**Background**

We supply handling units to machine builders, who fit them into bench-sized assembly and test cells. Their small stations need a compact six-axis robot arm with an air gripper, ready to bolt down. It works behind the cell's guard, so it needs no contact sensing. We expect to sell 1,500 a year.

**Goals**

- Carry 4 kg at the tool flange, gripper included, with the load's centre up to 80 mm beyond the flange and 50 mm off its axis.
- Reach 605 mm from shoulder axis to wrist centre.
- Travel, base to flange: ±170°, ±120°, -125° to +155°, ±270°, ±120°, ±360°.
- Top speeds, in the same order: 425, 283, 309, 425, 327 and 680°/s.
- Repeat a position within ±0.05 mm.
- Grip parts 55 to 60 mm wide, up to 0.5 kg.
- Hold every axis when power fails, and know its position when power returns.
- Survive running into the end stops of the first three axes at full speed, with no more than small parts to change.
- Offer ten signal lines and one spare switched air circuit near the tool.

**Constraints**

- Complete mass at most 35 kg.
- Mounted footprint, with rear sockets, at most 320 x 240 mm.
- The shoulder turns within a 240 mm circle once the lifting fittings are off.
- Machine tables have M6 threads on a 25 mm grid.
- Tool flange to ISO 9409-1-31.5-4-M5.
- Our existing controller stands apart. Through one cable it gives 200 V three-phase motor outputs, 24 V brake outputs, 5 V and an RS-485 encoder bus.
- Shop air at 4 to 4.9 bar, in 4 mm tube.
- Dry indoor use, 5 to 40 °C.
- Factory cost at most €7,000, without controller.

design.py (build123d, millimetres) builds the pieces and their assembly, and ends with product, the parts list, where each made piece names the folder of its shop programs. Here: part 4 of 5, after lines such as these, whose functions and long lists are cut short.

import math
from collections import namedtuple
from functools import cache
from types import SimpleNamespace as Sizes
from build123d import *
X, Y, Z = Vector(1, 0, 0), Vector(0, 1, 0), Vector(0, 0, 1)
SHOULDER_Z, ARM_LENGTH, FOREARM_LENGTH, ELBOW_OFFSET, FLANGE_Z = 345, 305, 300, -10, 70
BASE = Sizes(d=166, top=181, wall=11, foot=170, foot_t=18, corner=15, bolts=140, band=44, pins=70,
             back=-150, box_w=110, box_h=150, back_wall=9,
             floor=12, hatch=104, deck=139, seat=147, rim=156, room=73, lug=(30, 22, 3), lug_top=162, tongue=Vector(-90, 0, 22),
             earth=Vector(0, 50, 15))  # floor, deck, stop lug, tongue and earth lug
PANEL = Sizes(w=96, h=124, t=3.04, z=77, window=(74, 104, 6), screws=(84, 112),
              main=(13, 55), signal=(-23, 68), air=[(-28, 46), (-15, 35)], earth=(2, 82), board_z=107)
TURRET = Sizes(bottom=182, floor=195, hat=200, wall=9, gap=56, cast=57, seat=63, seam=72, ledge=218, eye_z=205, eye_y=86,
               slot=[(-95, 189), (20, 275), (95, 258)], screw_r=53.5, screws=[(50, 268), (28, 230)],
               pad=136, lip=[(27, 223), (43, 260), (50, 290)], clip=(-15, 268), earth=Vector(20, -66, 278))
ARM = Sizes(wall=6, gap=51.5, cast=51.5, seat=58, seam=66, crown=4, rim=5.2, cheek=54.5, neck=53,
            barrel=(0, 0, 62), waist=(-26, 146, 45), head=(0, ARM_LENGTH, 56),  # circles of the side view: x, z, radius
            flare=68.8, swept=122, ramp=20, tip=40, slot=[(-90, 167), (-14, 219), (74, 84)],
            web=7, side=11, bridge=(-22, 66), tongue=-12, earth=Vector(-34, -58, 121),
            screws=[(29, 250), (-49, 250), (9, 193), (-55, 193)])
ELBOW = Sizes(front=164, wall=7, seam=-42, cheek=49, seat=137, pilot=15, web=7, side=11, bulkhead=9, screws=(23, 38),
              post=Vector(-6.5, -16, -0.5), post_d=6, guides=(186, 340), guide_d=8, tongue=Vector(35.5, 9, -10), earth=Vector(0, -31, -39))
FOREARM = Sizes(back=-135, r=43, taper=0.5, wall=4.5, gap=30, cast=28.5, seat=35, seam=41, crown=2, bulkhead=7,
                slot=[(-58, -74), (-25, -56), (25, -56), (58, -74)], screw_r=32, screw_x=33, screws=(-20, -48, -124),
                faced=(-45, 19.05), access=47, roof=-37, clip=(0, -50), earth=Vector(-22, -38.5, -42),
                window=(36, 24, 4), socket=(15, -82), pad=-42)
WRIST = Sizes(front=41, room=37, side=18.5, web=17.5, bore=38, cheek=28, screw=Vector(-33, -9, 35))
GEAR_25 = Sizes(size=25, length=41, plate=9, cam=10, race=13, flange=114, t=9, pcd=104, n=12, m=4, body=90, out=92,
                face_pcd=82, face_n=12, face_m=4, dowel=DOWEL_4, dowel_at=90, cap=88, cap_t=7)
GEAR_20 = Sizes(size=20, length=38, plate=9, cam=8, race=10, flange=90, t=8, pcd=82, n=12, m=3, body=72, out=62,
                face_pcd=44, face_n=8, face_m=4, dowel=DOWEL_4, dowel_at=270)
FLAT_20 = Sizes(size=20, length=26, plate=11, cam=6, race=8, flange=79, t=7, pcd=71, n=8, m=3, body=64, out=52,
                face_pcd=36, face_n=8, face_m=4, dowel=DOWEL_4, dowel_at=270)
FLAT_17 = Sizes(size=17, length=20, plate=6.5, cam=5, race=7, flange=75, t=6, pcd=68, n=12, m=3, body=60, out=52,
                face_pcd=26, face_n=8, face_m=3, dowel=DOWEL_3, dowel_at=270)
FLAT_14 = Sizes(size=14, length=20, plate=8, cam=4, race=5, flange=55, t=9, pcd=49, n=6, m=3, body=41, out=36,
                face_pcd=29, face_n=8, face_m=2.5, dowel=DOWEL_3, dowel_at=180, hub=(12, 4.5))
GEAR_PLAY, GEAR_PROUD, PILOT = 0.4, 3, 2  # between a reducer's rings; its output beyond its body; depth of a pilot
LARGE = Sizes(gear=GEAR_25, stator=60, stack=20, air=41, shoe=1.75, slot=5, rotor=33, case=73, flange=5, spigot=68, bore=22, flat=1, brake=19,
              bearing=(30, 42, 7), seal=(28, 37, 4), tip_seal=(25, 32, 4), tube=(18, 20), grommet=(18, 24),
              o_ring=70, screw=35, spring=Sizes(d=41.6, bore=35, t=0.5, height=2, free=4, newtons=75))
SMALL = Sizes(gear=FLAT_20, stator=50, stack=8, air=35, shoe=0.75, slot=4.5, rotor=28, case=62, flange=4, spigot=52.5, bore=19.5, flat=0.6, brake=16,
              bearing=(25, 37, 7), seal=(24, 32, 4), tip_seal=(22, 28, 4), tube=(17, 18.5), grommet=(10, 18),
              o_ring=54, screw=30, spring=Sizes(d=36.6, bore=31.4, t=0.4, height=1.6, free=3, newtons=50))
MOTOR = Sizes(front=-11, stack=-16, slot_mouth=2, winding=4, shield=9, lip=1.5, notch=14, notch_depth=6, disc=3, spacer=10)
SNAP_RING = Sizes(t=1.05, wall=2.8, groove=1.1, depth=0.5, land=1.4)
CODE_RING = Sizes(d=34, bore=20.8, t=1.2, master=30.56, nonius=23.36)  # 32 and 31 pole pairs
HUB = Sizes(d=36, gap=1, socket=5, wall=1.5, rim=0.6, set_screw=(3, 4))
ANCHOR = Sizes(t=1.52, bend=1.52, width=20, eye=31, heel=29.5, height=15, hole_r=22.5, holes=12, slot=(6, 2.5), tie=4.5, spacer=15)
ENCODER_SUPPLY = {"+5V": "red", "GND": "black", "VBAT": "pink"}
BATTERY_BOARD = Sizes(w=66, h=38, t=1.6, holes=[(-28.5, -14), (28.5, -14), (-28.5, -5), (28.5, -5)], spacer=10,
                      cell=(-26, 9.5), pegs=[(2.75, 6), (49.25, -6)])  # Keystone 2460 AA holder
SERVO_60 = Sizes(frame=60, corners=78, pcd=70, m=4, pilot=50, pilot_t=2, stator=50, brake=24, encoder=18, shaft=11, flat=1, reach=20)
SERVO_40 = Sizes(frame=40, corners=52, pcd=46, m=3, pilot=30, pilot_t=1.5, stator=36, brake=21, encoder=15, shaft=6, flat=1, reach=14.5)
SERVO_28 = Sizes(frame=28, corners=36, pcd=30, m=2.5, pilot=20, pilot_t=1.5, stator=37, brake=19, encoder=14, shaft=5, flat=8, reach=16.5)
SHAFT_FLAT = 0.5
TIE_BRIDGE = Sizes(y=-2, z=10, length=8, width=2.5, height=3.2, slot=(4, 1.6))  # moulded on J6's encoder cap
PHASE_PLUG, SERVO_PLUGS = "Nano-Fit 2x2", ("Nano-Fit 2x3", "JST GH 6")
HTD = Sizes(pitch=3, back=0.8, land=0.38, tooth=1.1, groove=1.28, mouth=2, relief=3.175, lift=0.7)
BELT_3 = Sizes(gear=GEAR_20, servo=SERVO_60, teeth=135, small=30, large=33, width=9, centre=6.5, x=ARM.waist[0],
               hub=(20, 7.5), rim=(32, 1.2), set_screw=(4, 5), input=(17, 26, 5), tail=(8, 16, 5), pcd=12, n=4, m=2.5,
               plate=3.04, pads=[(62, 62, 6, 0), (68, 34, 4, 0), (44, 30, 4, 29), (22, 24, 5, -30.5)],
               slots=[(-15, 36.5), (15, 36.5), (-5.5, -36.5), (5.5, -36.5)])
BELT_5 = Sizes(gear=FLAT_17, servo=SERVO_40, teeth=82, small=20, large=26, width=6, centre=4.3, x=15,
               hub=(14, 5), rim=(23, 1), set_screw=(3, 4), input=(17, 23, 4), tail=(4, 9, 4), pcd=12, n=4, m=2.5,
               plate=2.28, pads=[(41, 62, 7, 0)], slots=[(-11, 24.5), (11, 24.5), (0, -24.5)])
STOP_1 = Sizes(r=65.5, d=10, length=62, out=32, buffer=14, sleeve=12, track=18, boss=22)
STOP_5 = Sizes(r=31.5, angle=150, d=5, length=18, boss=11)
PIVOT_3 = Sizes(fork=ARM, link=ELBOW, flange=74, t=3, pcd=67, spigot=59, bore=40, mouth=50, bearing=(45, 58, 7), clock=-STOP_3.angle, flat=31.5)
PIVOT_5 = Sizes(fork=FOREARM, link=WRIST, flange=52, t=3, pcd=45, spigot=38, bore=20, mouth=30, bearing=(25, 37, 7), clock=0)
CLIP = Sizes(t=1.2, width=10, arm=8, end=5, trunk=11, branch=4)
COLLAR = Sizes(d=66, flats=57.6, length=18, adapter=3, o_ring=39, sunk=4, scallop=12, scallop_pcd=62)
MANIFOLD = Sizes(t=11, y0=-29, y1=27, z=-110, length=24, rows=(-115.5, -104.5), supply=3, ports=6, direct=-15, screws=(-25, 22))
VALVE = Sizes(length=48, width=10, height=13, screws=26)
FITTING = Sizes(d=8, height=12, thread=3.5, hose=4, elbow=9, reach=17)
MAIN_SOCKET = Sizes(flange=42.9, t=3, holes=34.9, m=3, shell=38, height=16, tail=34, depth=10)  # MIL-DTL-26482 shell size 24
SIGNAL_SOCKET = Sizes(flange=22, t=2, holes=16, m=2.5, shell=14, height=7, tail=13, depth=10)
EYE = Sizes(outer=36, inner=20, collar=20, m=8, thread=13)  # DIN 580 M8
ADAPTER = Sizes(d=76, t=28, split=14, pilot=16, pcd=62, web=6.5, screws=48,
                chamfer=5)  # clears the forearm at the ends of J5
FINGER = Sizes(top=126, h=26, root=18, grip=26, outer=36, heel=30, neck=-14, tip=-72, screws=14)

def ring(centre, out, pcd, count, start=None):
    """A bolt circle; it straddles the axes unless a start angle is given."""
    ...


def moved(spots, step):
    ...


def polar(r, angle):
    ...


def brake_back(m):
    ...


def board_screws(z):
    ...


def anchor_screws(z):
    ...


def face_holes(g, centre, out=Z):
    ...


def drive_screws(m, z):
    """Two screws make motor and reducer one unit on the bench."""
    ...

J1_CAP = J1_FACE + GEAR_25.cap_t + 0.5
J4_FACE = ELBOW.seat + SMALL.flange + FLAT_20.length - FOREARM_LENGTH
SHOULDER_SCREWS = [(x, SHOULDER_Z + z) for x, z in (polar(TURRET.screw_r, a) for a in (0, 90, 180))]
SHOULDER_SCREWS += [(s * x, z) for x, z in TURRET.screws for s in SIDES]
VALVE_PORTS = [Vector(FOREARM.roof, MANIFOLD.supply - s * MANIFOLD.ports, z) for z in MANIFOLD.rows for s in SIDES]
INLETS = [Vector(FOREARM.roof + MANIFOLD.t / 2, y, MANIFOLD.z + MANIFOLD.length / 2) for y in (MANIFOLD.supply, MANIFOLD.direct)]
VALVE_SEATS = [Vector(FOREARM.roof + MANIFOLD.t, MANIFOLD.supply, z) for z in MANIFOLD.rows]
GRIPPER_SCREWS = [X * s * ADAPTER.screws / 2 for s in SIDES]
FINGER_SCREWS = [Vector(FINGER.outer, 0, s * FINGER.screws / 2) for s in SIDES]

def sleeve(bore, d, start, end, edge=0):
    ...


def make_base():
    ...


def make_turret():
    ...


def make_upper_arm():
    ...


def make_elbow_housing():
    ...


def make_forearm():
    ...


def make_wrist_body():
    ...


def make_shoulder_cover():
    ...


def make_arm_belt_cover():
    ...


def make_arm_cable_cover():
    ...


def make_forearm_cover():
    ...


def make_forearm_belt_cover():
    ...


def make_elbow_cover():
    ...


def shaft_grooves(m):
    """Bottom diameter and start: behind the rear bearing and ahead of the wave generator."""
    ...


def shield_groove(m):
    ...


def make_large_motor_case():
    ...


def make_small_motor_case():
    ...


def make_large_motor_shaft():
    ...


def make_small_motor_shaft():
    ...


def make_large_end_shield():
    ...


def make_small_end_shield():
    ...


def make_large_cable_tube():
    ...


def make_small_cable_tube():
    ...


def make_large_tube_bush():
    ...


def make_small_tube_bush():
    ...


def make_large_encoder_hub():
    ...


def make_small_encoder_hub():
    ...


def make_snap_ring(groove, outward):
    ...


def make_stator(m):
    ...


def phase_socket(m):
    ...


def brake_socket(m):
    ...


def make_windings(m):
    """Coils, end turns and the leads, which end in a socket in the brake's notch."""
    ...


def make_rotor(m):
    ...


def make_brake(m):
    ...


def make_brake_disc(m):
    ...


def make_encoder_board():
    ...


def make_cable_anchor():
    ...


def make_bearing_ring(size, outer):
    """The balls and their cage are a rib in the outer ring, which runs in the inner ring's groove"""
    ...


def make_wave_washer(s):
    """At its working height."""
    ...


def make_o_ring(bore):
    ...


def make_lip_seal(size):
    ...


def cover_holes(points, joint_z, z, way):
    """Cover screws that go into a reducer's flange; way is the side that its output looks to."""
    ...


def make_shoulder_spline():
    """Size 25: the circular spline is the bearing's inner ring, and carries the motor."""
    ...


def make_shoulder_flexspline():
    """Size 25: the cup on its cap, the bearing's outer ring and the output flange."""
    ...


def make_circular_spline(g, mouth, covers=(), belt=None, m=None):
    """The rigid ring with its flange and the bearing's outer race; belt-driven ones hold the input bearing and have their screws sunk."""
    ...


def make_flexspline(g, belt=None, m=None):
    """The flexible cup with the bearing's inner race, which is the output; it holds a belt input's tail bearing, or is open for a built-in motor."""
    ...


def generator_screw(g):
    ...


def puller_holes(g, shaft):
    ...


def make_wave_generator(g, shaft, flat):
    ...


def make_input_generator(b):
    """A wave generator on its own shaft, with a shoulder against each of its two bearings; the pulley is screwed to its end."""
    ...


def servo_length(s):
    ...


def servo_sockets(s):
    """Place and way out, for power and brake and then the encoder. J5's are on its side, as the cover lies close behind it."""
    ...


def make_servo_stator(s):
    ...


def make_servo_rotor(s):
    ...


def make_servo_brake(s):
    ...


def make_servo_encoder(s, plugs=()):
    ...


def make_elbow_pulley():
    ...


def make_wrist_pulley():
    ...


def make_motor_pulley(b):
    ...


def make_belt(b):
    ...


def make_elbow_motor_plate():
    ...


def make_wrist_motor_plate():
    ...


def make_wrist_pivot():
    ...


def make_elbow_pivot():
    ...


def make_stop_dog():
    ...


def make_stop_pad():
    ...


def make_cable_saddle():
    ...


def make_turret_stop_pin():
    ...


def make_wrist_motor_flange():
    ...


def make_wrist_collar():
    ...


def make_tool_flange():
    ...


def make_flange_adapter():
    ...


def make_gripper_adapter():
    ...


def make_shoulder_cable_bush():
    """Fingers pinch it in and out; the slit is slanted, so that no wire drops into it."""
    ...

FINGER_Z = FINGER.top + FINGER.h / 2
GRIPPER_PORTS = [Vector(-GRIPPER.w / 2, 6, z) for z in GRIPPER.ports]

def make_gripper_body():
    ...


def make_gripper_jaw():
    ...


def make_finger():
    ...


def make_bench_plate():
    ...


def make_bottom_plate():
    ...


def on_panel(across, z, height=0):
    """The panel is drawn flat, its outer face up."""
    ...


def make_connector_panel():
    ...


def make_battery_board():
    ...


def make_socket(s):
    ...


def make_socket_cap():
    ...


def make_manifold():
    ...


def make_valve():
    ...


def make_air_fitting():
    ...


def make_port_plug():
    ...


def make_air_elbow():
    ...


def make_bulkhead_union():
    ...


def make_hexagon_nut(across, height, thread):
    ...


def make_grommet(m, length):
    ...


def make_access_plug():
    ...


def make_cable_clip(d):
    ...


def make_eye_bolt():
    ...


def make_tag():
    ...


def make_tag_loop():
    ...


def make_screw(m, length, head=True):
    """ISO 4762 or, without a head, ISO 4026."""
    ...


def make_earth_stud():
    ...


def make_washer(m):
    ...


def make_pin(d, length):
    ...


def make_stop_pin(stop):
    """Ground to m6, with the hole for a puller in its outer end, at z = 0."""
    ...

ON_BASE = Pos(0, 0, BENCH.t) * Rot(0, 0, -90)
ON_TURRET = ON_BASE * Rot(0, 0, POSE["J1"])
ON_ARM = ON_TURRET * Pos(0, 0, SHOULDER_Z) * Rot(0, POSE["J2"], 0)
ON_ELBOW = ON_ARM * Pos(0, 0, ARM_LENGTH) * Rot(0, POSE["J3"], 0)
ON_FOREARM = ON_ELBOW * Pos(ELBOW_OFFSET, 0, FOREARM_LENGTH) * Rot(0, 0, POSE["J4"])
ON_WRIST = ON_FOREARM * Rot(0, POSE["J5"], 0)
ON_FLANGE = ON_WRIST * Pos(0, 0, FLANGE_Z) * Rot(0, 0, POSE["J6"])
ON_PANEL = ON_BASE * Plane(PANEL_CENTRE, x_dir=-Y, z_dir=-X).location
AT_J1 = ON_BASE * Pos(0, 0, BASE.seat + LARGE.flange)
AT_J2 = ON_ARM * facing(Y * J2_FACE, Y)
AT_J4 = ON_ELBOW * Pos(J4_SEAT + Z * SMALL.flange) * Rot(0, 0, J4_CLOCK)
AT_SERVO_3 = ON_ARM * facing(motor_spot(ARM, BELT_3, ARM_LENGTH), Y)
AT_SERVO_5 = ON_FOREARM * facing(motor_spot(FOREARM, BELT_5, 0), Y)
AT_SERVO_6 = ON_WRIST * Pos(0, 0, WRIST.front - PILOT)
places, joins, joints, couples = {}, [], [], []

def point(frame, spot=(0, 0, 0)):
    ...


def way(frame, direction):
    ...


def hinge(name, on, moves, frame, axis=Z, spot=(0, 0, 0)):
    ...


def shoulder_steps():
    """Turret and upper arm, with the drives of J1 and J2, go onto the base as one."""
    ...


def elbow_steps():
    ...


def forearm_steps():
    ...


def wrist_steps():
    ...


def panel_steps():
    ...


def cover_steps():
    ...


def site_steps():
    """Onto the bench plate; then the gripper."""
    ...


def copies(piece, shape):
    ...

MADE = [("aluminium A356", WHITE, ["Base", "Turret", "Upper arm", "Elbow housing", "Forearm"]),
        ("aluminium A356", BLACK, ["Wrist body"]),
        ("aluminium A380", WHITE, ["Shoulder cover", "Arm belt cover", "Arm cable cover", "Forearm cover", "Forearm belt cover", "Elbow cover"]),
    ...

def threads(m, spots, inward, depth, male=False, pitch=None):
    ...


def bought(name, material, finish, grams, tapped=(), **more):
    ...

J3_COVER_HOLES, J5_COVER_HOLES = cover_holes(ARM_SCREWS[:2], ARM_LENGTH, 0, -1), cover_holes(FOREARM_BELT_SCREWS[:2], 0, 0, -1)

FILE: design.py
def piece_list():
    pieces = {name: {"folder": name.lower().replace(" ", "_"), "material": material, "finish": finish} for material, finish, names in MADE for name in names}
    for kind, standard, finish in (("Screw ", "ISO4762", "blackened steel"), ("Set screw ", "ISO4026", "blackened steel"), ("Pin ", "ISO2338", "bright steel"),
                                   ("Washer ", "ISO7089", "zinc steel"), ("Nut ", "ISO4032", "zinc steel"), ("O-ring ", "ORING", "black rubber")):
        pieces |= {name: {"bought": f"{standard} {name[len(kind):]}", "finish": finish} for name in places if name.startswith(kind)}
    for joint, g, series, ratio, torque, grams, belt, covers in (
            ("J1", GEAR_25, "standard", 80, (63, 137), (560, 900, 170), None, ()), ("J2", GEAR_25, "high-torque", 120, (87, 217), (560, 900, 170), None, ()),
            ("J3", GEAR_20, "standard", 100, (40, 82), (590, 220, 130), BELT_3, J3_COVER_HOLES), ("J4", FLAT_20, "flat", 80, (24, 51), (280, 160, 65), None, ()),
            ("J5", FLAT_17, "flat", 80, (15, 29), (210, 115, 55), BELT_5, J5_COVER_HOLES), ("J6", FLAT_14, "flat", 50, (3.7, 12), (110, 65, 27), None, ())):
        name = f"strain wave reducer, {series} series, size {g.size}, {ratio} to 1, %g N m, peak %g, with crossed roller bearing" % torque
        name += " and input shaft in two sealed ball bearings" * bool(belt)
        finish = "blackened steel" if joint == "J6" else "grey steel"
        if g is GEAR_25:
            fixed = threads(g.face_m, face_holes(g, Z * 0), Z, 10) + threads(2.5, drive_screws(LARGE, 0), Z, 6)
            output = threads(3, cover_holes(SHOULDER_SCREWS[:3], SHOULDER_Z, g.length - g.cap_t, 1), -Z, 7)
        else:
            fixed = threads(2.5, drive_screws(SMALL, 0), Z, 6) if g is FLAT_20 else threads(3, covers, Z, g.t)
            output = threads(g.face_m, face_holes(g, Z * g.length), -Z, g.plate - 1)
        if belt:
            hub = threads(belt.m, ring(-Z * HTD.lift, Z, belt.pcd, belt.n), Z, 8)
        elif g is FLAT_14:
            hub = threads(HUB.set_screw[0], [generator_screw(g)], -X, HUB.set_screw[1])
        else:
            hub = threads(3, puller_holes(g, (LARGE if g is GEAR_25 else SMALL).seal[0]), -Z, g.cam)
        for part, mass, tapped in zip(("circular spline", "flexspline", "wave generator"), grams, (fixed, output, hub)):
            pieces[f"{joint} {part}"] = bought(name, "alloy steel", finish, mass, tapped)
        pieces |= {part: {"bought": name, "material": "bearing steel", "finish": "bright steel"} for part in places if part.startswith(joint) and "bearing" in part}
    for size, m, torque, hold, bearing, grams in (("Large", LARGE, 0.95, 1.3, "ball bearing 6806-2Z, 30 x 42 x 7", (165, 130, 60, 380, 35, 10, 15)),
                                                  ("Small", SMALL, 0.25, 0.32, "ball bearing 6805-2Z, 25 x 37 x 7", (42, 60, 18, 225, 22, 9, 13))):
        motor = f"frameless servo motor {m.stator} x {m.stack}, bore {m.rotor}, {torque} N m, 200 V"
        brake = f"spring-applied brake {hold} N m, 24 V, bore {m.seal[0]}, {m.case} x {m.brake}"
        spring = "wave spring washer for a bearing, {d} x {bore} x {t}, {free} high when free, {newtons} N".format(**vars(m.spring))
        pieces |= {f"{size} stator": bought(motor + ", stator", "laminated silicon steel", "steel", grams[0]),
                   f"{size} windings": bought(motor + ", stator", "copper, potted", "copper", grams[1]),
                   f"{size} rotor": bought(motor + ", rotor", "steel ring with neodymium magnets", "nickel", grams[2]),
                   f"{size} brake": bought(brake, "mild steel S235", "zinc steel", grams[3], threads(2.5, board_screws(brake_back(m)) + anchor_screws(brake_back(m)), Z, 6)),
                   f"{size} brake disc": bought(brake, "steel hub with linings", "black linings", grams[4]),
                   f"{size} bearing inner ring": bought(bearing, "bearing steel", "bright steel", grams[5]),
                   f"{size} bearing outer ring": bought(bearing, "bearing steel", "bright steel", grams[6]),
                   f"{size} shaft ring": bought(f"shaft circlip without lugs, {m.seal[0]} x {SNAP_RING.t}", "spring steel", "blackened steel", 1.5),
                   f"{size} bore ring": bought(f"bore circlip without lugs, {m.bearing[1]} x {SNAP_RING.t}", "spring steel", "blackened steel", 2.5),
                   f"{size} motor seal": bought("rotary shaft seal %d x %d x %d, fkm" % m.seal, "rubber FKM", "black rubber", 3),
                   f"{size} output seal": bought("rotary shaft seal %d x %d x %d, fkm" % m.tip_seal, "rubber FKM", "black rubber", 2),
                   f"{size} wave washer": bought(spring, "spring steel", "bright steel", 1, flexible=True),
                   f"{size} grommet": bought("split rubber grommet, bore %g, for a %d mm hole" % m.grommet, "rubber NBR", "black rubber", 3)}
    for joint, s, rating, grams in (("J3", SERVO_60, "200 W 0.64 N m", (650, 330, 70, 150)), ("J5", SERVO_40, "50 W 0.16 N m", (230, 140, 35, 50)),
                                    ("J6", SERVO_28, "33 W 0.105 N m, shaft seal", (120, 65, 20, 25))):
        name = f"AC servo motor {s.frame} square, 200 V {rating}, with 24 V brake and absolute encoder"
        pieces |= {f"{joint} motor": bought(name, "steel and copper", "dark grey paint", grams[0], threads(s.m, ring(Z * 0, Z, s.pcd, 4), -Z, 8)),
                   f"{joint} brake": bought(name, "steel", "zinc steel", grams[1]),
                   f"{joint} encoder": bought(name, "PBT-GF30", "black plastic", grams[2]),
                   f"{joint} rotor": bought(name, "steel", "bright steel", grams[3])}
    for joint, b, grams in (("J3", BELT_3, (24, 8)), ("J5", BELT_5, (8, 3))):
        tapped = threads(b.set_screw[0], [(b.hub[0] / 2, 0, b.hub[1] / 2)], -X, (b.hub[0] - b.servo.shaft) / 2)
        pieces[f"{joint} motor pulley"] = bought(f"timing pulley HTD 3M, {b.small} teeth, {b.width} mm belt, bore {b.servo.shaft}, one set screw", "aluminium 6061", "aluminium", grams[0], tapped)
        pieces[f"{joint} belt"] = bought(f"timing belt round-tooth 3 mm, {b.width} wide, endless, {b.teeth * HTD.pitch} long, {b.teeth} teeth", "rubber", "black rubber", grams[1], flexible=True)
    pieces |= {f"Cable clip {d}": bought(f"nylon P-clip for {d} mm, M4", "PA6", "black plastic", 1, flexible=True) for d in (CLIP.trunk, CLIP.branch)}
    gripper, port = "pneumatic cylinder with two opposed pistons, bore 16, double acting, 6 bar: parallel gripper", threads(5, [Z * 0], -Z, FITTING.thread, male=True)
    return pieces | {
        "Elbow bearing inner ring": bought("ball bearing 6809-2RS, %d x %d x %d" % PIVOT_3.bearing, "bearing steel", "bright steel", 16),
        "Elbow bearing outer ring": bought("ball bearing 6809-2RS, %d x %d x %d" % PIVOT_3.bearing, "bearing steel", "bright steel", 24),
        "Stop pin 5x18": bought(f"hardened pull dowel pin {STOP_5.d} m6 x {STOP_5.length}, DIN 7979", "hardened steel, 60 HRC", "ground steel", 2.5),
        "Pivot bearing inner ring": bought("ball bearing 6805-2RS, %d x %d x %d" % PIVOT_5.bearing, "bearing steel", "bright steel", 9),
        "Pivot bearing outer ring": bought("ball bearing 6805-2RS, %d x %d x %d" % PIVOT_5.bearing, "bearing steel", "bright steel", 13),
        "Gripper body": bought(gripper, "aluminium", "aluminium", 350, threads(5, moved(GRIPPER_SCREWS, Z * ADAPTER.t), Z, 10) + threads(5, GRIPPER_PORTS, X, 6)),
        "Gripper jaw": bought(gripper, "steel", "blackened steel", 70, threads(4, moved(FINGER_SCREWS, Vector(FINGER.root - FINGER.outer, 0, FINGER_Z)), -X, 12)),
        "Valve": bought("miniature solenoid valve 5/2, two coils, 24 V DC 0.5 W, 10 mm, manifold mount with gasket, exhausts in its body", "PBT-GF30", "light grey plastic", 14),
        "Air fitting": bought("miniature push-in fitting M5, 4 mm tube, inner hexagon", "brass", "nickel", 3, port),
        "Air elbow": bought("miniature push-in elbow M5, 4 mm tube, swivelling", "brass", "nickel", 6, port),
        "Port plug": bought("blanking plug M5 with seal", "brass", "nickel", 1, port),
        "Bulkhead union": bought("push-in bulkhead union M8x0.75, 4 mm tube", "brass", "nickel", 7, threads(FITTING.d, [Z * 0], -Z, FITTING.height, True, 0.75)),
        "Union nut": bought("panel nut M8x0.75, 10 across flats", "brass", "nickel", 1, threads(FITTING.d, [Z * 0], Z, 3, pitch=0.75)),
        "Earth stud": bought("earth stud screw M4x10 with captive toothed lock washer", "steel", "zinc steel", 2, threads(4, [Z * 0], -Z, 9, True)),
        "Main socket": bought("circular flange socket, 61 contacts, 250 V 7.5 A", "aluminium", "nickel", 60),
        "Signal socket": bought("circular flange socket, 17 contacts, 30 V 1 A", "zinc", "black plastic", 12),
        "Socket cap": bought("dust cap for a 14 mm socket", "rubber NBR", "black rubber", 2),
        "Access plug": bought(f"rubber blanking plug for a {FOREARM.access} mm hole", "rubber NBR", "#e4e1db plastic", 5),
        "Stop buffer": bought(f"urethane sleeve 95 Shore A, {STOP_1.buffer} x {STOP_1.d} x {STOP_1.sleeve}", "TPU", "#d8a030 plastic", 1),
        "Code ring": bought("magnetic code ring with master and nonius track, 1.5 mm poles, {d} x {bore} x {t}".format(**vars(CODE_RING)), "bonded ferrite", "black", 2.5),
        "Board spacer": bought(f"spacer sleeve 4.5 x 2.7 x {MOTOR.spacer}", "brass", "nickel", 0.9),
        "Anchor spacer": bought(f"spacer sleeve 6 x 2.7 x {ANCHOR.spacer}", "brass", "nickel", 2.9),
        "Board post": bought(f"hexagon standoff M3 x {BATTERY_BOARD.spacer}, tapped through", "brass", "nickel", 1.5, threads(3, [Z * 0], Z, BATTERY_BOARD.spacer)),
        "Eye bolt": bought("eye bolt DIN580 M8, 140 kg, steel C15E, zinc-plated", "forged steel C15E", "zinc steel", 47, threads(EYE.m, [Z * 0], -Z, EYE.thread, True)),
        "Tag loop": bought("nylon loop fastener for tags, closed to a ring", "PA6", "black plastic", 0.2)}


# ---------------------------------------------------------------- wiring
# The controller is a cabinet of its own. It holds the six amplifiers, the brake outputs and the two-channel stop circuit,
# which cuts the amplifiers and the brakes. Its cable ends at the main socket. From there, in the arm harness:
#   200 V three-phase, an amplifier for each motor: J1 and J2 2.6 A, J3 1.5 A, J4 0.9 A, J5 0.6 A, J6 0.4 A; peaks threefold
#   24 V, an output for each brake: 0.35 A at most; without it the brakes close
#   5 V 0.7 A to the battery board, which passes it to the six encoders with 3.6 V from its cell
#   one RS-485 bus to the six encoders: a screened pair with short twisted stubs, terminated in the controller and in J6's encoder
#   earth: AWG20 to the panel, AWG18 from screw to screw on panel, base, turret, upper arm, elbow and forearm, and AWG22 on to the servo motors: 0.09 ohm in all
# The phases are fine-stranded 600 V wires, twisted in threes. The bundle fills 46% of J1's throat and 39% of J4's.
# The arm harness is soldered to the panel on the bench; all its other ends are plugs and rings that pass the cable tubes one by one.
# The controller fuses each of these supplies.
# From the base's signal socket: ten user lines to the socket on the forearm, and 24 V 20 mA to each of four valve coils.
# Two air lines run to the manifold; the first valve works the gripper through the two hoses outside.

PHASES = {"J1": (2.6, 22), "J2": (2.6, 22), "J3": (1.5, 24), "J4": (0.9, 26), "J5": (0.6, 26), "J6": (0.4, 26)}  # amps, AWG
BUS = Sizes(cable="2xAWG30 screened twisted pair robot cable", d=2.6, cores={"SD+": "green", "SD-": "violet", "SCREEN": "screen"},
            taps={"J1": "base tap", "J2": "arm tap", "J3": "arm tap", "J4": "elbow tap", "J5": "forearm tap", "J6": "forearm tap"})
STRANDS = {(3, "AWG28"): 1.7, (3, "AWG30"): 1.5, (5, "AWG30"): 1.9}  # wires, their size: across
CORE_COLOURS = ("white", "brown", "green", "yellow", "grey")  # DIN 47100
PANEL_LEADS = {"user": 140, "panel earth": 148, "feed": 148, "hub": 148, "air 1": 125, "air 2": 115}  # its top tips 50 mm out for the cell
INLINE_PLUGS = {  # plug pairs under the covers: housing, link, place, the way to the controller, the way of the rows
    "J4 power": ("Nano-Fit 2x2", "elbow", (2, -31, -49), -X, Y), "J4 signal": ("DF11 2x4", "elbow", (30, -30, 6), -Z, X),
    "wrist power": ("Nano-Fit 2x2", "forearm", (4, -44, -88), -Z, Y), "wrist signal": ("DF11 2x4", "forearm", (19, -44, -92), -Z, X),
    "J6 power": ("Nano-Fit 2x2", "wrist", (21, 10, 2), -Z, X), "J6 signal": ("DF11 2x4", "wrist", (29.5, 2, 0), -Z, Y),
    "tool": ("DF11 2x5", "forearm", (-11, -16, -70), -Y, Z)}
HOSES = [(495, [(-105, 0, -115), (-145, 10, -85), (-155, 10, -30), (-130, -5, 40), (-60, -15, 80)]),  # length and way, on the forearm
         (470, [(-90, 15, -105), (-125, 35, -70), (-135, 60, -5), (-90, 65, 70), (-5, 45, 105)])]


def wire_end(on, by, frame, spot, out, row=X, **more):
    return {"on": on, "by": by, "at": point(frame, spot), "out": way(frame, out), "row": way(frame, row), **more}


def hold(frame, spot, along=Z, **by):
    return {"at": point(frame, spot), "along": way(frame, along), **by}


def solder_cups(piece, number, s, rings):
    place, back = places[piece][number - 1], -Z * s.depth
    cups = [cup for pcd, count in rings for cup in ring(back, Z, pcd, count)]
    return wire_end(f"{piece}-{number}", "solder", place, back, -Z, pins={str(n): point(place, cup) for n, cup in enumerate(cups, 1)})


def hose_end(piece, number, spot=Z * FITTING.height, out=Z):
    return wire_end(f"{piece}-{number}", "fitting", places[piece][number - 1], spot, out, Y)


def inline_plugs(other, side, *names):
    """The halves of plug pairs that mate with the other harness; side 1 is that of the controller."""
    frames = {"elbow": ON_ELBOW, "forearm": ON_FOREARM, "wrist": ON_WRIST}
    return {name: {"by": plug, "mates": f"{other}.{name}", "body": link, "at": point(frames[link], spot), "out": way(frames[link], out * side), "row": way(frames[link], row)}
            for name, (plug, link, spot, out, row) in INLINE_PLUGS.items() if name.split()[0] in names}


def built_in_ends(joint, m, at, copy, board):
    size = "Large" if m is LARGE else "Small"
    return {joint: wire_end(f"{size} windings-{copy}", PHASE_PLUG, at, phase_socket(m), -Z),
            f"{joint} brake": wire_end(f"{size} brake-{copy}", "JST PH 2", at, brake_socket(m), -Z),
            f"{joint} encoder": {"board": f"Encoder board-{board}", "ref": "J1"}}


def motor_pins(name, kind):
    """A motor's twelve contacts as end.pin: U, V, W and earth; brake; encoder supply; data pair and its screen."""
    plugs = {"built-in": {"": 4, " brake": 2, " encoder": 6}, "servo": {"": 6, " encoder": 6}, "inline": {" power": 4, " signal": 8}, "leads": {"": 12}}[kind]
    return [f"{name}{plug}.{n + 1}" for plug, count in plugs.items() for n in range(count)]


def motor_wires(joint, starts, ends):
    """From twelve contacts to twelve. A built-in motor is earthed by its case, and the screen ends in the forearm."""
    amps, awg = PHASES[joint]
    lines = [*[(f"{joint} {phase}", f"AWG{awg} PTFE flex 600 V {colour}", amps) for phase, colour in zip("UVW", ("red", "white", "black"))],
             ("PE", "AWG22 PTFE flex green-yellow", 0), (f"{joint} BK+", "AWG26 PTFE flex orange", 0.35), (f"{joint} BK-", "AWG26 PTFE flex grey", 0.35),
             *[(net, f"AWG28 PTFE flex {colour}", 0.11 * (net != "VBAT")) for net, colour in ENCODER_SUPPLY.items()],
             *[(net, f"AWG28 twisted pair PTFE flex {BUS.cores[net]}", 0.05) for net in ("SD+", "SD-")], ("SCREEN", "AWG28 PTFE flex blue", 0)]
    unused = {"J1": "PE", "J2": "PE", "J4": "PE", "J6": "SCREEN"}.get(joint)
    return [[net, start, end, wire, load] for (net, wire, load), start, end in zip(lines, starts, ends) if net != unused]


def splice(link, frame, spot, along, row=X):
    return {"by": "splice", "body": link, **hold(frame, spot, along), "row": way(frame, row)}


def arm_ends():
    ends = {"main": solder_cups("Main socket", 1, MAIN_SOCKET, ((29, 24), (21, 18), (14, 12), (7, 6))),
            "user": solder_cups("Signal socket", 2, SIGNAL_SOCKET, ((9, 10), (4.5, 6))),
            "turret earth": wire_end("Earth stud-1", "ring M4", ON_TURRET, TURRET.earth, -Z, -Y),
            "arm earth": wire_end("Earth stud-2", "ring M4", ON_ARM, ARM.earth, Z - X, -Y),
            "elbow earth": wire_end("Earth stud-3", "ring M4", ON_ELBOW, ELBOW.earth, X, -Z),
            "forearm earth": wire_end("Earth stud-4", "ring M4", ON_FOREARM, FOREARM.earth, -Z, -Y),
            "panel earth": wire_end("Earth stud-5", "ring M4", ON_PANEL, on_panel(*PANEL.earth), X, -Z),
            "base earth": wire_end("Earth stud-6", "ring M4", ON_BASE, BASE.earth, -X - Y, -Z),
            "feed": {"board": "Battery board-1", "ref": "J1"}, "hub": {"board": "Battery board-1", "ref": "J2"},
            **built_in_ends("J1", LARGE, AT_J1, 1, 1), **built_in_ends("J2", LARGE, AT_J2, 2, 2), **inline_plugs("Tool", 1, "tool"),
            **inline_plugs("Elbow", 1, "J4"), **inline_plugs("Wrist", 1, "wrist"),
            "base tap": splice("base", ON_BASE, (-92, 0, 32), X - Z * 0.1, Y), "arm tap": splice("upper arm", ON_ARM, (-16, -42, 31), Y * 0.7 + Z),
            "elbow tap": splice("elbow", ON_ELBOW, (22, -13, -18), Y), "forearm tap": splice("forearm", ON_FOREARM, (8, -24, -112), X * 0.3 - Y)}
    for joint, s, at in (("J3", SERVO_60, AT_SERVO_3), ("J5", SERVO_40, AT_SERVO_5)):
        for name, plug, (spot, out) in zip((joint, f"{joint} encoder"), SERVO_PLUGS, servo_sockets(s)):
            ends[name] = wire_end(f"{joint} encoder-1", plug, at, spot, out, Y if out.X else X, keyed="label with the axis' number")
    for n in (1, 2):
        ends |= {f"air {n}": hose_end("Bulkhead union", n, -Z * FITTING.height, -Z), f"inlet {n}": hose_end("Air fitting", n),
                 f"valve {n}": wire_end(f"Valve-{n}", "JST ZH 3", places["Valve"][n - 1], (-VALVE.length / 2, 0, VALVE.height - 4), -X, Y, keyed="numbered label")}
    return ends


def hose(colour, a, b):
    return {"kind": f"{colour} PU hose", "d": FITTING.hose, "from": a, "to": b}


def laid_up(wires):
    """Like wires between the same two plugs, twisted into one strand without a jacket."""
    size, ends = wires[0][3].split()[0], [pin.split(".")[0] for pin in wires[0][1:3]]
    return {"kind": f"{len(wires)}x{size} twisted PTFE flex robot cable", "d": STRANDS[len(wires), size], "from": ends[0], "to": ends[1],
            "cores": [[net, a.split(".")[1], b.split(".")[1], wire.split()[-1], amps] for net, a, b, wire, amps in wires]}


def user_lines(start, end):
    return [laid_up([[f"USER {n}", f"{start}.{n}", f"{end}.{n}", f"AWG30 {colour}", 0.5] for n, colour in enumerate(CORE_COLOURS, first)]) for first in (1, 6)]


def arm_lines():
    """The main socket has the 200 V lines on its outer ring, brakes and supplies on the next, and the data in the middle."""
    wires, cables = [], user_lines("user", "tool") + [hose("black", f"air {n}", f"inlet {n}") for n in (1, 2)]
    for k, (joint, kind) in enumerate(zip(PHASES, ("built-in", "built-in", "servo", "inline", "servo", "inline"))):
        starts = [*[f"main.{4 * k + n}" for n in (1, 2, 3)], "arm earth.1" if joint == "J3" else "forearm earth.1", *[f"main.{2 * k + n}" for n in (25, 26)],
                  *[f"hub.{k + n}" for n in (1, 7, 13)], *[f"{BUS.taps[joint]}.{n}" for n in (1, 2, 3)]]
        lines = motor_wires(joint, starts, motor_pins("wrist" if joint == "J6" else joint, kind))
        wires += [line for line in lines if line[0] not in ENCODER_SUPPLY]
        cables.append(laid_up([line for line in lines if line[0] in ENCODER_SUPPLY]))
    taps = ["main", *dict.fromkeys(BUS.taps.values())]
    cables += [{"kind": BUS.cable, "d": BUS.d, "from": a, "to": b,
                "cores": [[net, str(n + 54 * (a == "main")), str(n), colour, 0.05] for n, (net, colour) in enumerate(BUS.cores.items(), 1)]} for a, b in zip(taps, taps[1:])]
    wires += [[net, f"main.{36 + n}", f"feed.{n}", f"AWG24 PTFE {ENCODER_SUPPLY[net]}", 0.7] for n, net in enumerate(("+5V", "GND"), 1)]
    earths = [f"{link} earth.1" for link in ("panel", "base", "turret", "arm", "elbow", "forearm")]
    wires.append(["PE", "main.39", earths[0], "AWG20 PTFE flex green-yellow"])  # the socket's size 20 solder cups take AWG20 at most
    wires += [["PE", a, b, "AWG18 PTFE flex green-yellow"] for a, b in zip(earths, earths[1:])]
    cables += [laid_up([[f"V{v} {net}", f"user.{7 + 3 * v + n}", f"valve {v}.{n}", f"AWG30 {CORE_COLOURS[n - 1]}", 0.02]
                        for n, net in enumerate(("A", "COM", "B"), 1)]) for v in (1, 2)]
    return {"wires": wires, "cables": cables}

def harnesses():
    base, turret, arm, elbow, fore, hand = [lambda *spot, frame=frame: point(frame, spot) for frame in (ON_BASE, ON_TURRET, ON_ARM, ON_ELBOW, ON_FOREARM, ON_WRIST)]
    trunk, branch = CLIP.trunk, CLIP.branch

    def anchor(m, at, n, off=branch / 2):
        return hold(at, (-ANCHOR.heel - off, 0, brake_back(m) - ANCHOR.spacer - ANCHOR.height + ANCHOR.tie), Y, tie=f"Cable anchor-{n}")

    def clip(link, frame, d):
        return hold(frame, (link.clip[0], -link.seat - CLIP.t - d / 2, link.clip[1]), by=f"Cable clip {d}-1")

    def braided(*via):
        """The trunk and the branches of many wires lie loose in a sleeve of braid."""
        return {"via": list(via), "cover": "braid"}

    def coil(link, *marks):
        """Points round a link's y axis, every 30 degrees between marks of angle, radius and y."""
        rows = [Vector(a) + (Vector(b) - Vector(a)) * (step / abs(b[0] - a[0])) for a, b in zip(marks, marks[1:]) for step in range(0, abs(b[0] - a[0]), 30)]
        return [link(polar(r, angle)[0], y, polar(r, angle)[1]) for angle, r, y in rows[1:]]

    inside = {
        "name": "Arm", "after": "Socket cap-1", "ends": arm_ends(), **arm_lines(),
        "holds": {"foot": hold(ON_BASE, BASE.tongue + Vector(14, 0, 3.5 + trunk / 2), X, tie="Base-1"), "J1 tie": anchor(LARGE, AT_J1, 1),
                  "J2 clip": clip(TURRET, ON_TURRET, trunk), "J2 tie": anchor(LARGE, AT_J2, 2, -2 - trunk / 2),
                  "arm tie": hold(ON_ARM, (ARM.tongue, ARM.bridge[0] - 3 - trunk / 2, ARM.bridge[1] + 12), tie="Upper arm-1"),
                  "J3 tie": hold(ON_ELBOW, (0, ELBOW.post.Y + 6, 4.5), Y, tie="Elbow housing-1"),
                  "coil tie": hold(ON_ELBOW, ELBOW.tongue + Vector(8.3, 0, 13), tie="Elbow housing-1"),
                  "J4 grommet": hold(ON_FOREARM, (0, 0, J4_FACE + 3), by="Small grommet-1", after="Small grommet-1")},
        "runs": [braided("main", 112, base(-122, 22, 68), base(-112, 6, 74), base(-116, -4, 48), "base tap", 16, "foot"),
                 *[braided(name, length, "foot") if name in ("user", "hub") else [name, length, "foot"] for name, length in PANEL_LEADS.items()],
                 braided("foot", 84, base(-60, -12, 32), base(-46, -26, 43), base(-34, -16, 53), "J1 tie"), ["J1 tie", 64, base(-20, 24, 58), "J1"],
                 ["J1 tie", 66, base(-30, -18, 56), base(-14, -28, 59), "J1 brake"], ["J1 tie", 95, base(-18, 24, 54), base(14, 22, 53), "J1 encoder"],
                 # J1 twists the whole way from the foot, through the tube, to the turret's cheek
                 braided("foot", 355, base(-38, 0, 32), base(-19, 0, 37), base(-5, 0, 51), base(0, 0, 70), base(0, 0, 130), base(0, 0, 195),
                         turret(3, -6, 214), turret(13, -23, 228), turret(15, -50, 232), turret(0, -69, 240), turret(-12, -71, 254), "J2 clip"),
                 # J2 winds and unwinds a turn round its axis
                 braided("J2 clip", 258, *coil(arm, (630, 34, -77), (420, 27, -71), (180, 22, -58.5)), "J2 tie"),
                 braided("J2 tie", 38, "arm tap", 50, "arm tie"),
                 # J3 twists the length of the upper arm
                 braided("arm tie", 280, arm(-12, -38, 112), arm(-10, -60, 165), arm(-6, -71, 210), arm(-2, -73, 253), arm(-1, -66, 279), arm(-1, -47, 298), "J3 tie"),
                 braided("J3 tie", 79, elbow(4, 4, 8), elbow(16, 10, 18), elbow(34, 10, 20), "coil tie"),
                 # J4 twists a turn and a half round the elbow, and the way through the tube
                 braided("coil tie", 585, *coil(elbow, (720, 44, 9), (600, 44, 8), (510, 44, 7), (390, 44, 0), (300, 44, -3), (180, 43, -4)),
                         elbow(-43, -4, 0), elbow(-35, -3, 27), elbow(-17, -1, 55), elbow(ELBOW_OFFSET, 0, 80), "J4 grommet"),
                 ["foot", 105, base(-56, 12, 29), base(-34, 12, 14), "base earth"],
                 ["J2 clip", 70, turret(-6, -70, 246), turret(14, -70, 246), "turret earth"], ["arm tie", 100, arm(-30, -42, 115), arm(-52, -48, 138), "arm earth"],
                 ["J3 tie", 95, elbow(10, 0, -6), elbow(20, -22, -18), elbow(25, -29, -33), "elbow earth"],
                 ["J4 grommet", 120, fore(-14, -30, -120), fore(-30, -38, -100), fore(-30, -40, -72), "forearm earth"],
                 ["J2 tie", 56, arm(-20, -52, -18), arm(-6, -47, -30), "J2"], ["arm tie", 70, arm(0, -42, 48), "J2 brake"], ["arm tie", 120, arm(18, -39, 42), arm(30, -50, 18), "J2 encoder"],
                 ["arm tie", 85, arm(-20, -42, 112), arm(-25, -48, 134), "J3"], ["arm tie", 110, arm(-32, -41, 115), arm(-38, -44, 150), "J3 encoder"],
                 ["J3 tie", 115, elbow(4, -2, -10), elbow(-18, -22, -17), elbow(-24, -28, -38), "J4 power"], ["J3 tie", 56, elbow(11, 6, -7), "elbow tap", 33, "J4 signal"],
                 ["J4 grommet", 105, fore(-9, -20, -95), fore(-20, -10, -69), "inlet 1"], ["J4 grommet", 98, fore(-9, 8, -95), fore(-18, -2, -68), "inlet 2"],
                 braided("J4 grommet", 85, fore(-10, -26, -105), fore(-10, -32, -82), "tool"),
                 ["J4 grommet", 50, fore(-7, -24, -116), "valve 1"], ["J4 grommet", 55, fore(-8, -24, -110), "valve 2"],
                 ["J4 grommet", 125, fore(-4, -28, -116), fore(-20, -40, -114), fore(-26, -34, -102), "J5"], ["J4 grommet", 72, fore(4, -26, -117), "wrist power"],
                 ["J4 grommet", 36, "forearm tap", 36, "wrist signal"], ["forearm tap", 90, fore(-4, -38, -114), fore(-22, -40, -100), fore(-24, -34, -84), "J5 encoder"]]}
    drive_leads = {  # plugged into the J4 drive on the bench
        "name": "Elbow", "after": "@J4 anchor",
        "ends": {**built_in_ends("J4", SMALL, AT_J4, 1, 3), **inline_plugs("Arm", -1, "J4")},
        "holds": {"J4 tie": anchor(SMALL, AT_J4, 3)},
        "runs": [["J4 tie", 57, elbow(-32, -24, 62), "J4"], ["J4 tie", 54, elbow(10, -22, 63), "J4 brake"], ["J4 tie", 93, elbow(12, -20, 61), elbow(14, 14, 60), "J4 encoder"],
                 braided("J4 tie", 145, elbow(20, -26, 45), elbow(32, -22, 0), elbow(24, -22, -30), elbow(21, -26, -44), "J4 power"),
                 braided("J4 tie", 74, elbow(10, -31.5, 57), elbow(27, -31, 40), "J4 signal")],
        "wires": motor_wires("J4", motor_pins("J4", "inline"), motor_pins("J4", "built-in"))}
    tool = {  # soldered to its socket on the bench
        "name": "Tool", "after": "Signal socket-1",
        "ends": {"socket": solder_cups("Signal socket", 1, SIGNAL_SOCKET, ((9, 10),)), **inline_plugs("Arm", -1, "tool")},
        "runs": [["socket", 45, fore(-14, 10, -76), "tool"]], "cables": user_lines("tool", "socket")}
    wrist = {  # a jumper of loose fine wires across J5, plugged at both ends; it is tied round J6's encoder on the bench
        "name": "Wrist", "after": "Wrist motor flange-1",
        "ends": {**inline_plugs("Arm", -1, "wrist"), **inline_plugs("J6 leads", 1, "J6")},
        "holds": {"J5 clip": {**clip(FOREARM, ON_FOREARM, branch), "after": "@J6 motor"},
                  "J5 tie": hold(AT_SERVO_6, (SERVO_28.frame / 2 + 2.5, TIE_BRIDGE.y, TIE_BRIDGE.z + 3.5 - servo_length(SERVO_28)), Y, tie="J6 encoder-1")},
        "runs": [braided("J5 tie", 109, hand(16, -12, -13), hand(10, -18, -5), hand(3, -25, 0), fore(0, -34, 3), fore(0, -45, -6), fore(0, -46, -25), "J5 clip"),
                 ["J5 clip", 33, "wrist power"], ["J5 clip", 46, "wrist signal"],
                 ["J5 tie", 22, hand(18, 7, -19), "J6 power"], ["J5 tie", 30, hand(21, 6, -20), hand(28, 4, -17), "J6 signal"]],
        "wires": motor_wires("J6", motor_pins("wrist", "inline"), motor_pins("J6", "inline"))}
    leads = {  # they come with the motor; their plugs go into the wrist ahead of it
        "name": "J6 leads", "after": "Wrist motor flange-1",
        "ends": {"J6": wire_end("J6 brake-1", "lead", ON_WRIST, (SERVO_28.frame / 2, 3, -12), X + Z, Y, pitch=0.9), **inline_plugs("Wrist", -1, "J6")},
        "runs": [["J6", 56, hand(17, 1, 14), hand(19, 5, 25), "J6 power"], ["J6", 52, hand(18, -2, 10), hand(25, 0, 20), "J6 signal"]],
        "wires": motor_wires("J6", motor_pins("J6", "inline"), motor_pins("J6", "leads"))}
    outside = [{"name": f"Gripper air {n}", "ends": {"valve": hose_end("Air fitting", n + 2), "gripper": hose_end("Air elbow", n, (FITTING.reach, 0, FITTING.elbow), X)},
                "runs": [["valve", length, *[fore(*spot) for spot in spots], "gripper"]], "cables": [hose("blue", "valve", "gripper")]}
               for n, (length, spots) in enumerate(HOSES, 1)]
    return [inside, drive_leads, tool, wrist, leads, *outside]


def air_ways():
    """Through the manifold: from its inlet to the first valve, and from that valve to its two outlets."""
    ways = [(INLETS[0] + Z, VALVE_SEATS[0] + X * 2)] + [(port + X * (MANIFOLD.t + 2), port - X) for port in VALVE_PORTS[:2]]
    return [{"of": "air", "bar": 4.9, "in": point(ON_FOREARM, a), "out": point(ON_FOREARM, b), "bore": 1.5} for a, b in ways]


if __name__ == "__main__":
    hinge("J1", "base", "turret", AT_J1)
    hinge("J2", "turret", "upper arm", ON_ARM, Y)
    hinge("J3", "upper arm", "elbow", ON_ELBOW, Y)
    hinge("J4", "elbow", "forearm", AT_J4)
    hinge("J5", "forearm", "wrist", ON_WRIST, Y)
    hinge("J6", "wrist", "flange", ON_FLANGE)
    order = shoulder_steps() + elbow_steps() + forearm_steps() + wrist_steps() + panel_steps() + cover_steps() + site_steps()

    assembly = Compound(children=[
        *copies("Base", make_base()),  # Base
        *copies("Turret", make_turret()),  # Turret
        *copies("Upper arm", make_upper_arm()),  # Upper arm
        *copies("Elbow housing", make_elbow_housing()),  # Elbow housing
        *copies("Forearm", make_forearm()),  # Forearm
        *copies("Wrist body", make_wrist_body()),  # Wrist body
        *copies("Shoulder cover", make_shoulder_cover()),  # Shoulder cover
        *copies("Arm belt cover", make_arm_belt_cover()),  # Arm belt cover
        *copies("Arm cable cover", make_arm_cable_cover()),  # Arm cable cover
        *copies("Forearm cover", make_forearm_cover()),  # Forearm cover
        *copies("Forearm belt cover", make_forearm_belt_cover()),  # Forearm belt cover
        *copies("Elbow cover", make_elbow_cover()),  # Elbow cover
        *copies("Bench plate", make_bench_plate()),  # Bench plate
        *copies("Bottom plate", make_bottom_plate()),  # Bottom plate
        *copies("Connector panel", make_connector_panel()),  # Connector panel
        *copies("Large motor case", make_large_motor_case()),  # Large motor case
        *copies("Large motor shaft", make_large_motor_shaft()),  # Large motor shaft
        *copies("Large end shield", make_large_end_shield()),  # Large end shield
        *copies("Large cable tube", make_large_cable_tube()),  # Large cable tube
        *copies("Large stator", make_stator(LARGE)),  # Large stator
        *copies("Large windings", make_windings(LARGE)),  # Large windings
        *copies("Large rotor", make_rotor(LARGE)),  # Large rotor
        *copies("Large brake", make_brake(LARGE)),  # Large brake
        *copies("Large brake disc", make_brake_disc(LARGE)),  # Large brake disc
        *copies("Large encoder hub", make_large_encoder_hub()),  # Large encoder hub
        *copies("Large tube bush", make_large_tube_bush()),  # Large tube bush
        *copies("Large shaft ring", make_snap_ring(shaft_grooves(LARGE)[0][0], 1)),  # Large shaft ring
        *copies("Large bore ring", make_snap_ring(shield_groove(LARGE)[0], -1)),  # Large bore ring
        *copies("Large bearing inner ring", make_bearing_ring(LARGE.bearing, outer=False)),  # Large bearing inner ring
        *copies("Large bearing outer ring", make_bearing_ring(LARGE.bearing, outer=True)),  # Large bearing outer ring
        *copies("Large wave washer", make_wave_washer(LARGE.spring)),  # Large wave washer
        *copies("Large motor seal", make_lip_seal(LARGE.seal)),  # Large motor seal
        *copies("Large output seal", make_lip_seal(LARGE.tip_seal)),  # Large output seal
        *copies("Large grommet", make_grommet(LARGE, TURRET.hat - J1_CAP)),  # Large grommet
        *copies("Small motor case", make_small_motor_case()),  # Small motor case
        *copies("Small motor shaft", make_small_motor_shaft()),  # Small motor shaft
        *copies("Small end shield", make_small_end_shield()),  # Small end shield
        *copies("Small cable tube", make_small_cable_tube()),  # Small cable tube
        *copies("Small stator", make_stator(SMALL)),  # Small stator
        *copies("Small windings", make_windings(SMALL)),  # Small windings
        *copies("Small rotor", make_rotor(SMALL)),  # Small rotor
        *copies("Small brake", make_brake(SMALL)),  # Small brake
        *copies("Small brake disc", make_brake_disc(SMALL)),  # Small brake disc
        *copies("Small encoder hub", make_small_encoder_hub()),  # Small encoder hub
        *copies("Small tube bush", make_small_tube_bush()),  # Small tube bush
        *copies("Small shaft ring", make_snap_ring(shaft_grooves(SMALL)[0][0], 1)),  # Small shaft ring
        *copies("Small bore ring", make_snap_ring(shield_groove(SMALL)[0], -1)),  # Small bore ring
        *copies("Small bearing inner ring", make_bearing_ring(SMALL.bearing, outer=False)),  # Small bearing inner ring
        *copies("Small bearing outer ring", make_bearing_ring(SMALL.bearing, outer=True)),  # Small bearing outer ring
        *copies("Small wave washer", make_wave_washer(SMALL.spring)),  # Small wave washer
        *copies("Small motor seal", make_lip_seal(SMALL.seal)),  # Small motor seal
        *copies("Small output seal", make_lip_seal(SMALL.tip_seal)),  # Small output seal
        *copies("Small grommet", make_grommet(SMALL, FOREARM.bulkhead - PILOT)),  # Small grommet
        *copies("J1 circular spline", make_shoulder_spline()),  # J1 circular spline
        *copies("J1 flexspline", make_shoulder_flexspline()),  # J1 flexspline
        *copies("J1 wave generator", make_wave_generator(GEAR_25, LARGE.seal[0], LARGE.flat)),  # J1 wave generator
        *copies("J2 circular spline", make_shoulder_spline()),  # J2 circular spline
        *copies("J2 flexspline", make_shoulder_flexspline()),  # J2 flexspline
        *copies("J2 wave generator", make_wave_generator(GEAR_25, LARGE.seal[0], LARGE.flat)),  # J2 wave generator
        *copies("J3 circular spline", make_circular_spline(GEAR_20, BELT_3.input[1] - 2.5, J3_COVER_HOLES, BELT_3)),  # J3 circular spline
        *copies("J3 flexspline", make_flexspline(GEAR_20, BELT_3)),  # J3 flexspline
        *copies("J3 wave generator", make_input_generator(BELT_3)),  # J3 wave generator
        *copies("J3 input bearing inner ring", make_bearing_ring(BELT_3.input, outer=False)),  # J3 input bearing inner ring
        *copies("J3 input bearing outer ring", make_bearing_ring(BELT_3.input, outer=True)),  # J3 input bearing outer ring
        *copies("J3 tail bearing inner ring", make_bearing_ring(BELT_3.tail, outer=False)),  # J3 tail bearing inner ring
        *copies("J3 tail bearing outer ring", make_bearing_ring(BELT_3.tail, outer=True)),  # J3 tail bearing outer ring
        *copies("J4 circular spline", make_circular_spline(FLAT_20, SMALL.spigot, m=SMALL)),  # J4 circular spline
        *copies("J4 flexspline", make_flexspline(FLAT_20, m=SMALL)),  # J4 flexspline
        *copies("J4 wave generator", make_wave_generator(FLAT_20, SMALL.seal[0], SMALL.flat)),  # J4 wave generator
        *copies("J5 circular spline", make_circular_spline(FLAT_17, BELT_5.input[1] - 2.5, J5_COVER_HOLES, BELT_5)),  # J5 circular spline
        *copies("J5 flexspline", make_flexspline(FLAT_17, BELT_5)),  # J5 flexspline
        *copies("J5 wave generator", make_input_generator(BELT_5)),  # J5 wave generator
        *copies("J5 input bearing inner ring", make_bearing_ring(BELT_5.input, outer=False)),  # J5 input bearing inner ring
        *copies("J5 input bearing outer ring", make_bearing_ring(BELT_5.input, outer=True)),  # J5 input bearing outer ring
        *copies("J5 tail bearing inner ring", make_bearing_ring(BELT_5.tail, outer=False)),  # J5 tail bearing inner ring
        *copies("J5 tail bearing outer ring", make_bearing_ring(BELT_5.tail, outer=True)),  # J5 tail bearing outer ring
        *copies("J6 circular spline", make_circular_spline(FLAT_14, WRIST.bore)),  # J6 circular spline
        *copies("J6 flexspline", make_flexspline(FLAT_14)),  # J6 flexspline
        *copies("J6 wave generator", make_wave_generator(FLAT_14, SERVO_28.shaft, SHAFT_FLAT)),  # J6 wave generator
        *copies("J3 motor", make_servo_stator(SERVO_60)),  # J3 motor
        *copies("J3 rotor", make_servo_rotor(SERVO_60)),  # J3 rotor
        *copies("J3 brake", make_servo_brake(SERVO_60)),  # J3 brake
        *copies("J3 encoder", make_servo_encoder(SERVO_60, SERVO_PLUGS)),  # J3 encoder
        *copies("J5 motor", make_servo_stator(SERVO_40)),  # J5 motor
        *copies("J5 rotor", make_servo_rotor(SERVO_40)),  # J5 rotor
        *copies("J5 brake", make_servo_brake(SERVO_40)),  # J5 brake
        *copies("J5 encoder", make_servo_encoder(SERVO_40, SERVO_PLUGS)),  # J5 encoder
        *copies("J6 motor", make_servo_stator(SERVO_28)),  # J6 motor
        *copies("J6 rotor", make_servo_rotor(SERVO_28)),  # J6 rotor
        *copies("J6 brake", make_servo_brake(SERVO_28)),  # J6 brake
        *copies("J6 encoder", make_servo_encoder(SERVO_28)),  # J6 encoder
        *copies("J3 motor pulley", make_motor_pulley(BELT_3)),  # J3 motor pulley
        *copies("J3 belt", make_belt(BELT_3)),  # J3 belt
        *copies("J5 motor pulley", make_motor_pulley(BELT_5)),  # J5 motor pulley
        *copies("J5 belt", make_belt(BELT_5)),  # J5 belt
        *copies("Elbow pulley", make_elbow_pulley()),  # Elbow pulley
        *copies("Wrist pulley", make_wrist_pulley()),  # Wrist pulley
        *copies("Elbow motor plate", make_elbow_motor_plate()),  # Elbow motor plate
        *copies("Wrist motor plate", make_wrist_motor_plate()),  # Wrist motor plate
        *copies("Shoulder cable bush", make_shoulder_cable_bush()),  # Shoulder cable bush
        *copies("Elbow pivot", make_elbow_pivot()),  # Elbow pivot
        *copies("Elbow bearing inner ring", make_bearing_ring(PIVOT_3.bearing, outer=False)),  # Elbow bearing inner ring
        *copies("Elbow bearing outer ring", make_bearing_ring(PIVOT_3.bearing, outer=True)),  # Elbow bearing outer ring
        *copies("Cable anchor", make_cable_anchor()),  # Cable anchor
        *copies("Encoder board", make_encoder_board()),  # Encoder board
        *copies("Battery board", make_battery_board()),  # Battery board
        *copies("Wrist pivot", make_wrist_pivot()),  # Wrist pivot
        *copies("Wrist motor flange", make_wrist_motor_flange()),  # Wrist motor flange
        *copies("Wrist collar", make_wrist_collar()),  # Wrist collar
        *copies("Tool flange", make_tool_flange()),  # Tool flange
        *copies("Flange adapter", make_flange_adapter()),  # Flange adapter
        *copies("Gripper adapter", make_gripper_adapter()),  # Gripper adapter
        *copies("Gripper body", make_gripper_body()),  # Gripper body
        *copies("Gripper jaw", make_gripper_jaw()),  # Gripper jaw
        *copies("Finger", make_finger()),  # Finger
        *copies("Manifold", make_manifold()),  # Manifold
        *copies("Valve", make_valve()),  # Valve
        *copies("Air fitting", make_air_fitting()),  # Air fitting
        *copies("Air elbow", make_air_elbow()),  # Air elbow
        *copies("Port plug", make_port_plug()),  # Port plug
        *copies("Bulkhead union", make_bulkhead_union()),  # Bulkhead union
        *copies("Socket cap", make_socket_cap()),  # Socket cap
        *copies("Access plug", make_access_plug()),  # Access plug
        *copies("Eye bolt", make_eye_bolt()),  # Eye bolt
        *copies("Tag", make_tag()),  # Tag
        *copies("Tag loop", make_tag_loop()),  # Tag loop
        *copies("Pivot bearing inner ring", make_bearing_ring(PIVOT_5.bearing, outer=False)),  # Pivot bearing inner ring
        *copies("Pivot bearing outer ring", make_bearing_ring(PIVOT_5.bearing, outer=True)),  # Pivot bearing outer ring
        *copies("Main socket", make_socket(MAIN_SOCKET)),  # Main socket
        *copies("Signal socket", make_socket(SIGNAL_SOCKET)),  # Signal socket
        *copies("Earth stud", make_earth_stud()),  # Earth stud
        *copies("Union nut", make_hexagon_nut(10, 3, FITTING.d)),  # Union nut
        *copies("Board post", make_hexagon_nut(5.5, BATTERY_BOARD.spacer, 3)),  # Board post
        *copies("Board spacer", sleeve(2.7, 4.5, 0, MOTOR.spacer)),  # Board spacer
        *copies("Anchor spacer", sleeve(2.7, 6, 0, ANCHOR.spacer)),  # Anchor spacer
        *copies("Code ring", sleeve(CODE_RING.bore, CODE_RING.d, 0, CODE_RING.t)),  # Code ring
        *copies("Stop buffer", sleeve(STOP_1.d - 0.3, STOP_1.buffer, 0, STOP_1.sleeve)),  # Stop buffer
        *copies("Turret stop pin", make_turret_stop_pin()),  # Turret stop pin
        *copies("Stop dog", make_stop_dog()),  # Stop dog
        *copies("Stop pad", make_stop_pad()),  # Stop pad
        *copies("Stop pin 5x18", make_stop_pin(STOP_5)),  # Stop pin 5x18
        *copies("Cable saddle", make_cable_saddle()),  # Cable saddle
        *copies("Cable clip 11", make_cable_clip(CLIP.trunk)),  # Cable clip 11
        *copies("Cable clip 4", make_cable_clip(CLIP.branch)),  # Cable clip 4
        *copies("O-ring 70x1.5", make_o_ring(LARGE.o_ring)),  # O-ring 70x1.5
        *copies("O-ring 54x1.5", make_o_ring(SMALL.o_ring)),  # O-ring 54x1.5
        *copies("O-ring 39x1.5", make_o_ring(COLLAR.o_ring)),  # O-ring 39x1.5
        *copies("Washer M3", make_washer(3)),  # Washer M3
        *copies("Washer M4", make_washer(4)),  # Washer M4
        *copies("Washer M10", make_washer(10)),  # Washer M10
        *copies("Nut M4", make_hexagon_nut(7, 3.2, 4)),  # Nut M4
        *copies("Pin 3x8", make_pin(3, 8)),  # Pin 3x8
        *copies("Pin 4x10", make_pin(4, 10)),  # Pin 4x10
        *copies("Pin 4x16", make_pin(4, 16)),  # Pin 4x16
        *copies("Pin 5x12", make_pin(5, 12)),  # Pin 5x12
        *copies("Pin 6x16", make_pin(6, 16)),  # Pin 6x16
        *copies("Set screw M3x4", make_screw(3, 4, head=False)),  # Set screw M3x4
        *copies("Set screw M4x5", make_screw(4, 5, head=False)),  # Set screw M4x5
        *copies("Set screw M5x10", make_screw(5, 10, head=False)),  # Set screw M5x10
        *copies("Screw M2x12", make_screw(2, 12)),  # Screw M2x12
        *copies("Screw M2.5x6", make_screw(2.5, 6)),  # Screw M2.5x6
        *copies("Screw M2.5x8", make_screw(2.5, 8)),  # Screw M2.5x8
        *copies("Screw M2.5x10", make_screw(2.5, 10)),  # Screw M2.5x10
        *copies("Screw M2.5x16", make_screw(2.5, 16)),  # Screw M2.5x16
        *copies("Screw M2.5x20", make_screw(2.5, 20)),  # Screw M2.5x20
        *copies("Screw M3x6", make_screw(3, 6)),  # Screw M3x6
        *copies("Screw M3x8", make_screw(3, 8)),  # Screw M3x8
        *copies("Screw M3x10", make_screw(3, 10)),  # Screw M3x10
        *copies("Screw M3x12", make_screw(3, 12)),  # Screw M3x12
        *copies("Screw M3x20", make_screw(3, 20)),  # Screw M3x20
        *copies("Screw M3x30", make_screw(3, 30)),  # Screw M3x30
        *copies("Screw M3x35", make_screw(3, 35)),  # Screw M3x35
        *copies("Screw M4x8", make_screw(4, 8)),  # Screw M4x8
        *copies("Screw M4x10", make_screw(4, 10)),  # Screw M4x10
        *copies("Screw M4x12", make_screw(4, 12)),  # Screw M4x12
        *copies("Screw M4x14", make_screw(4, 14)),  # Screw M4x14
        *copies("Screw M4x16", make_screw(4, 16)),  # Screw M4x16
        *copies("Screw M4x20", make_screw(4, 20)),  # Screw M4x20
        *copies("Screw M4x25", make_screw(4, 25)),  # Screw M4x25
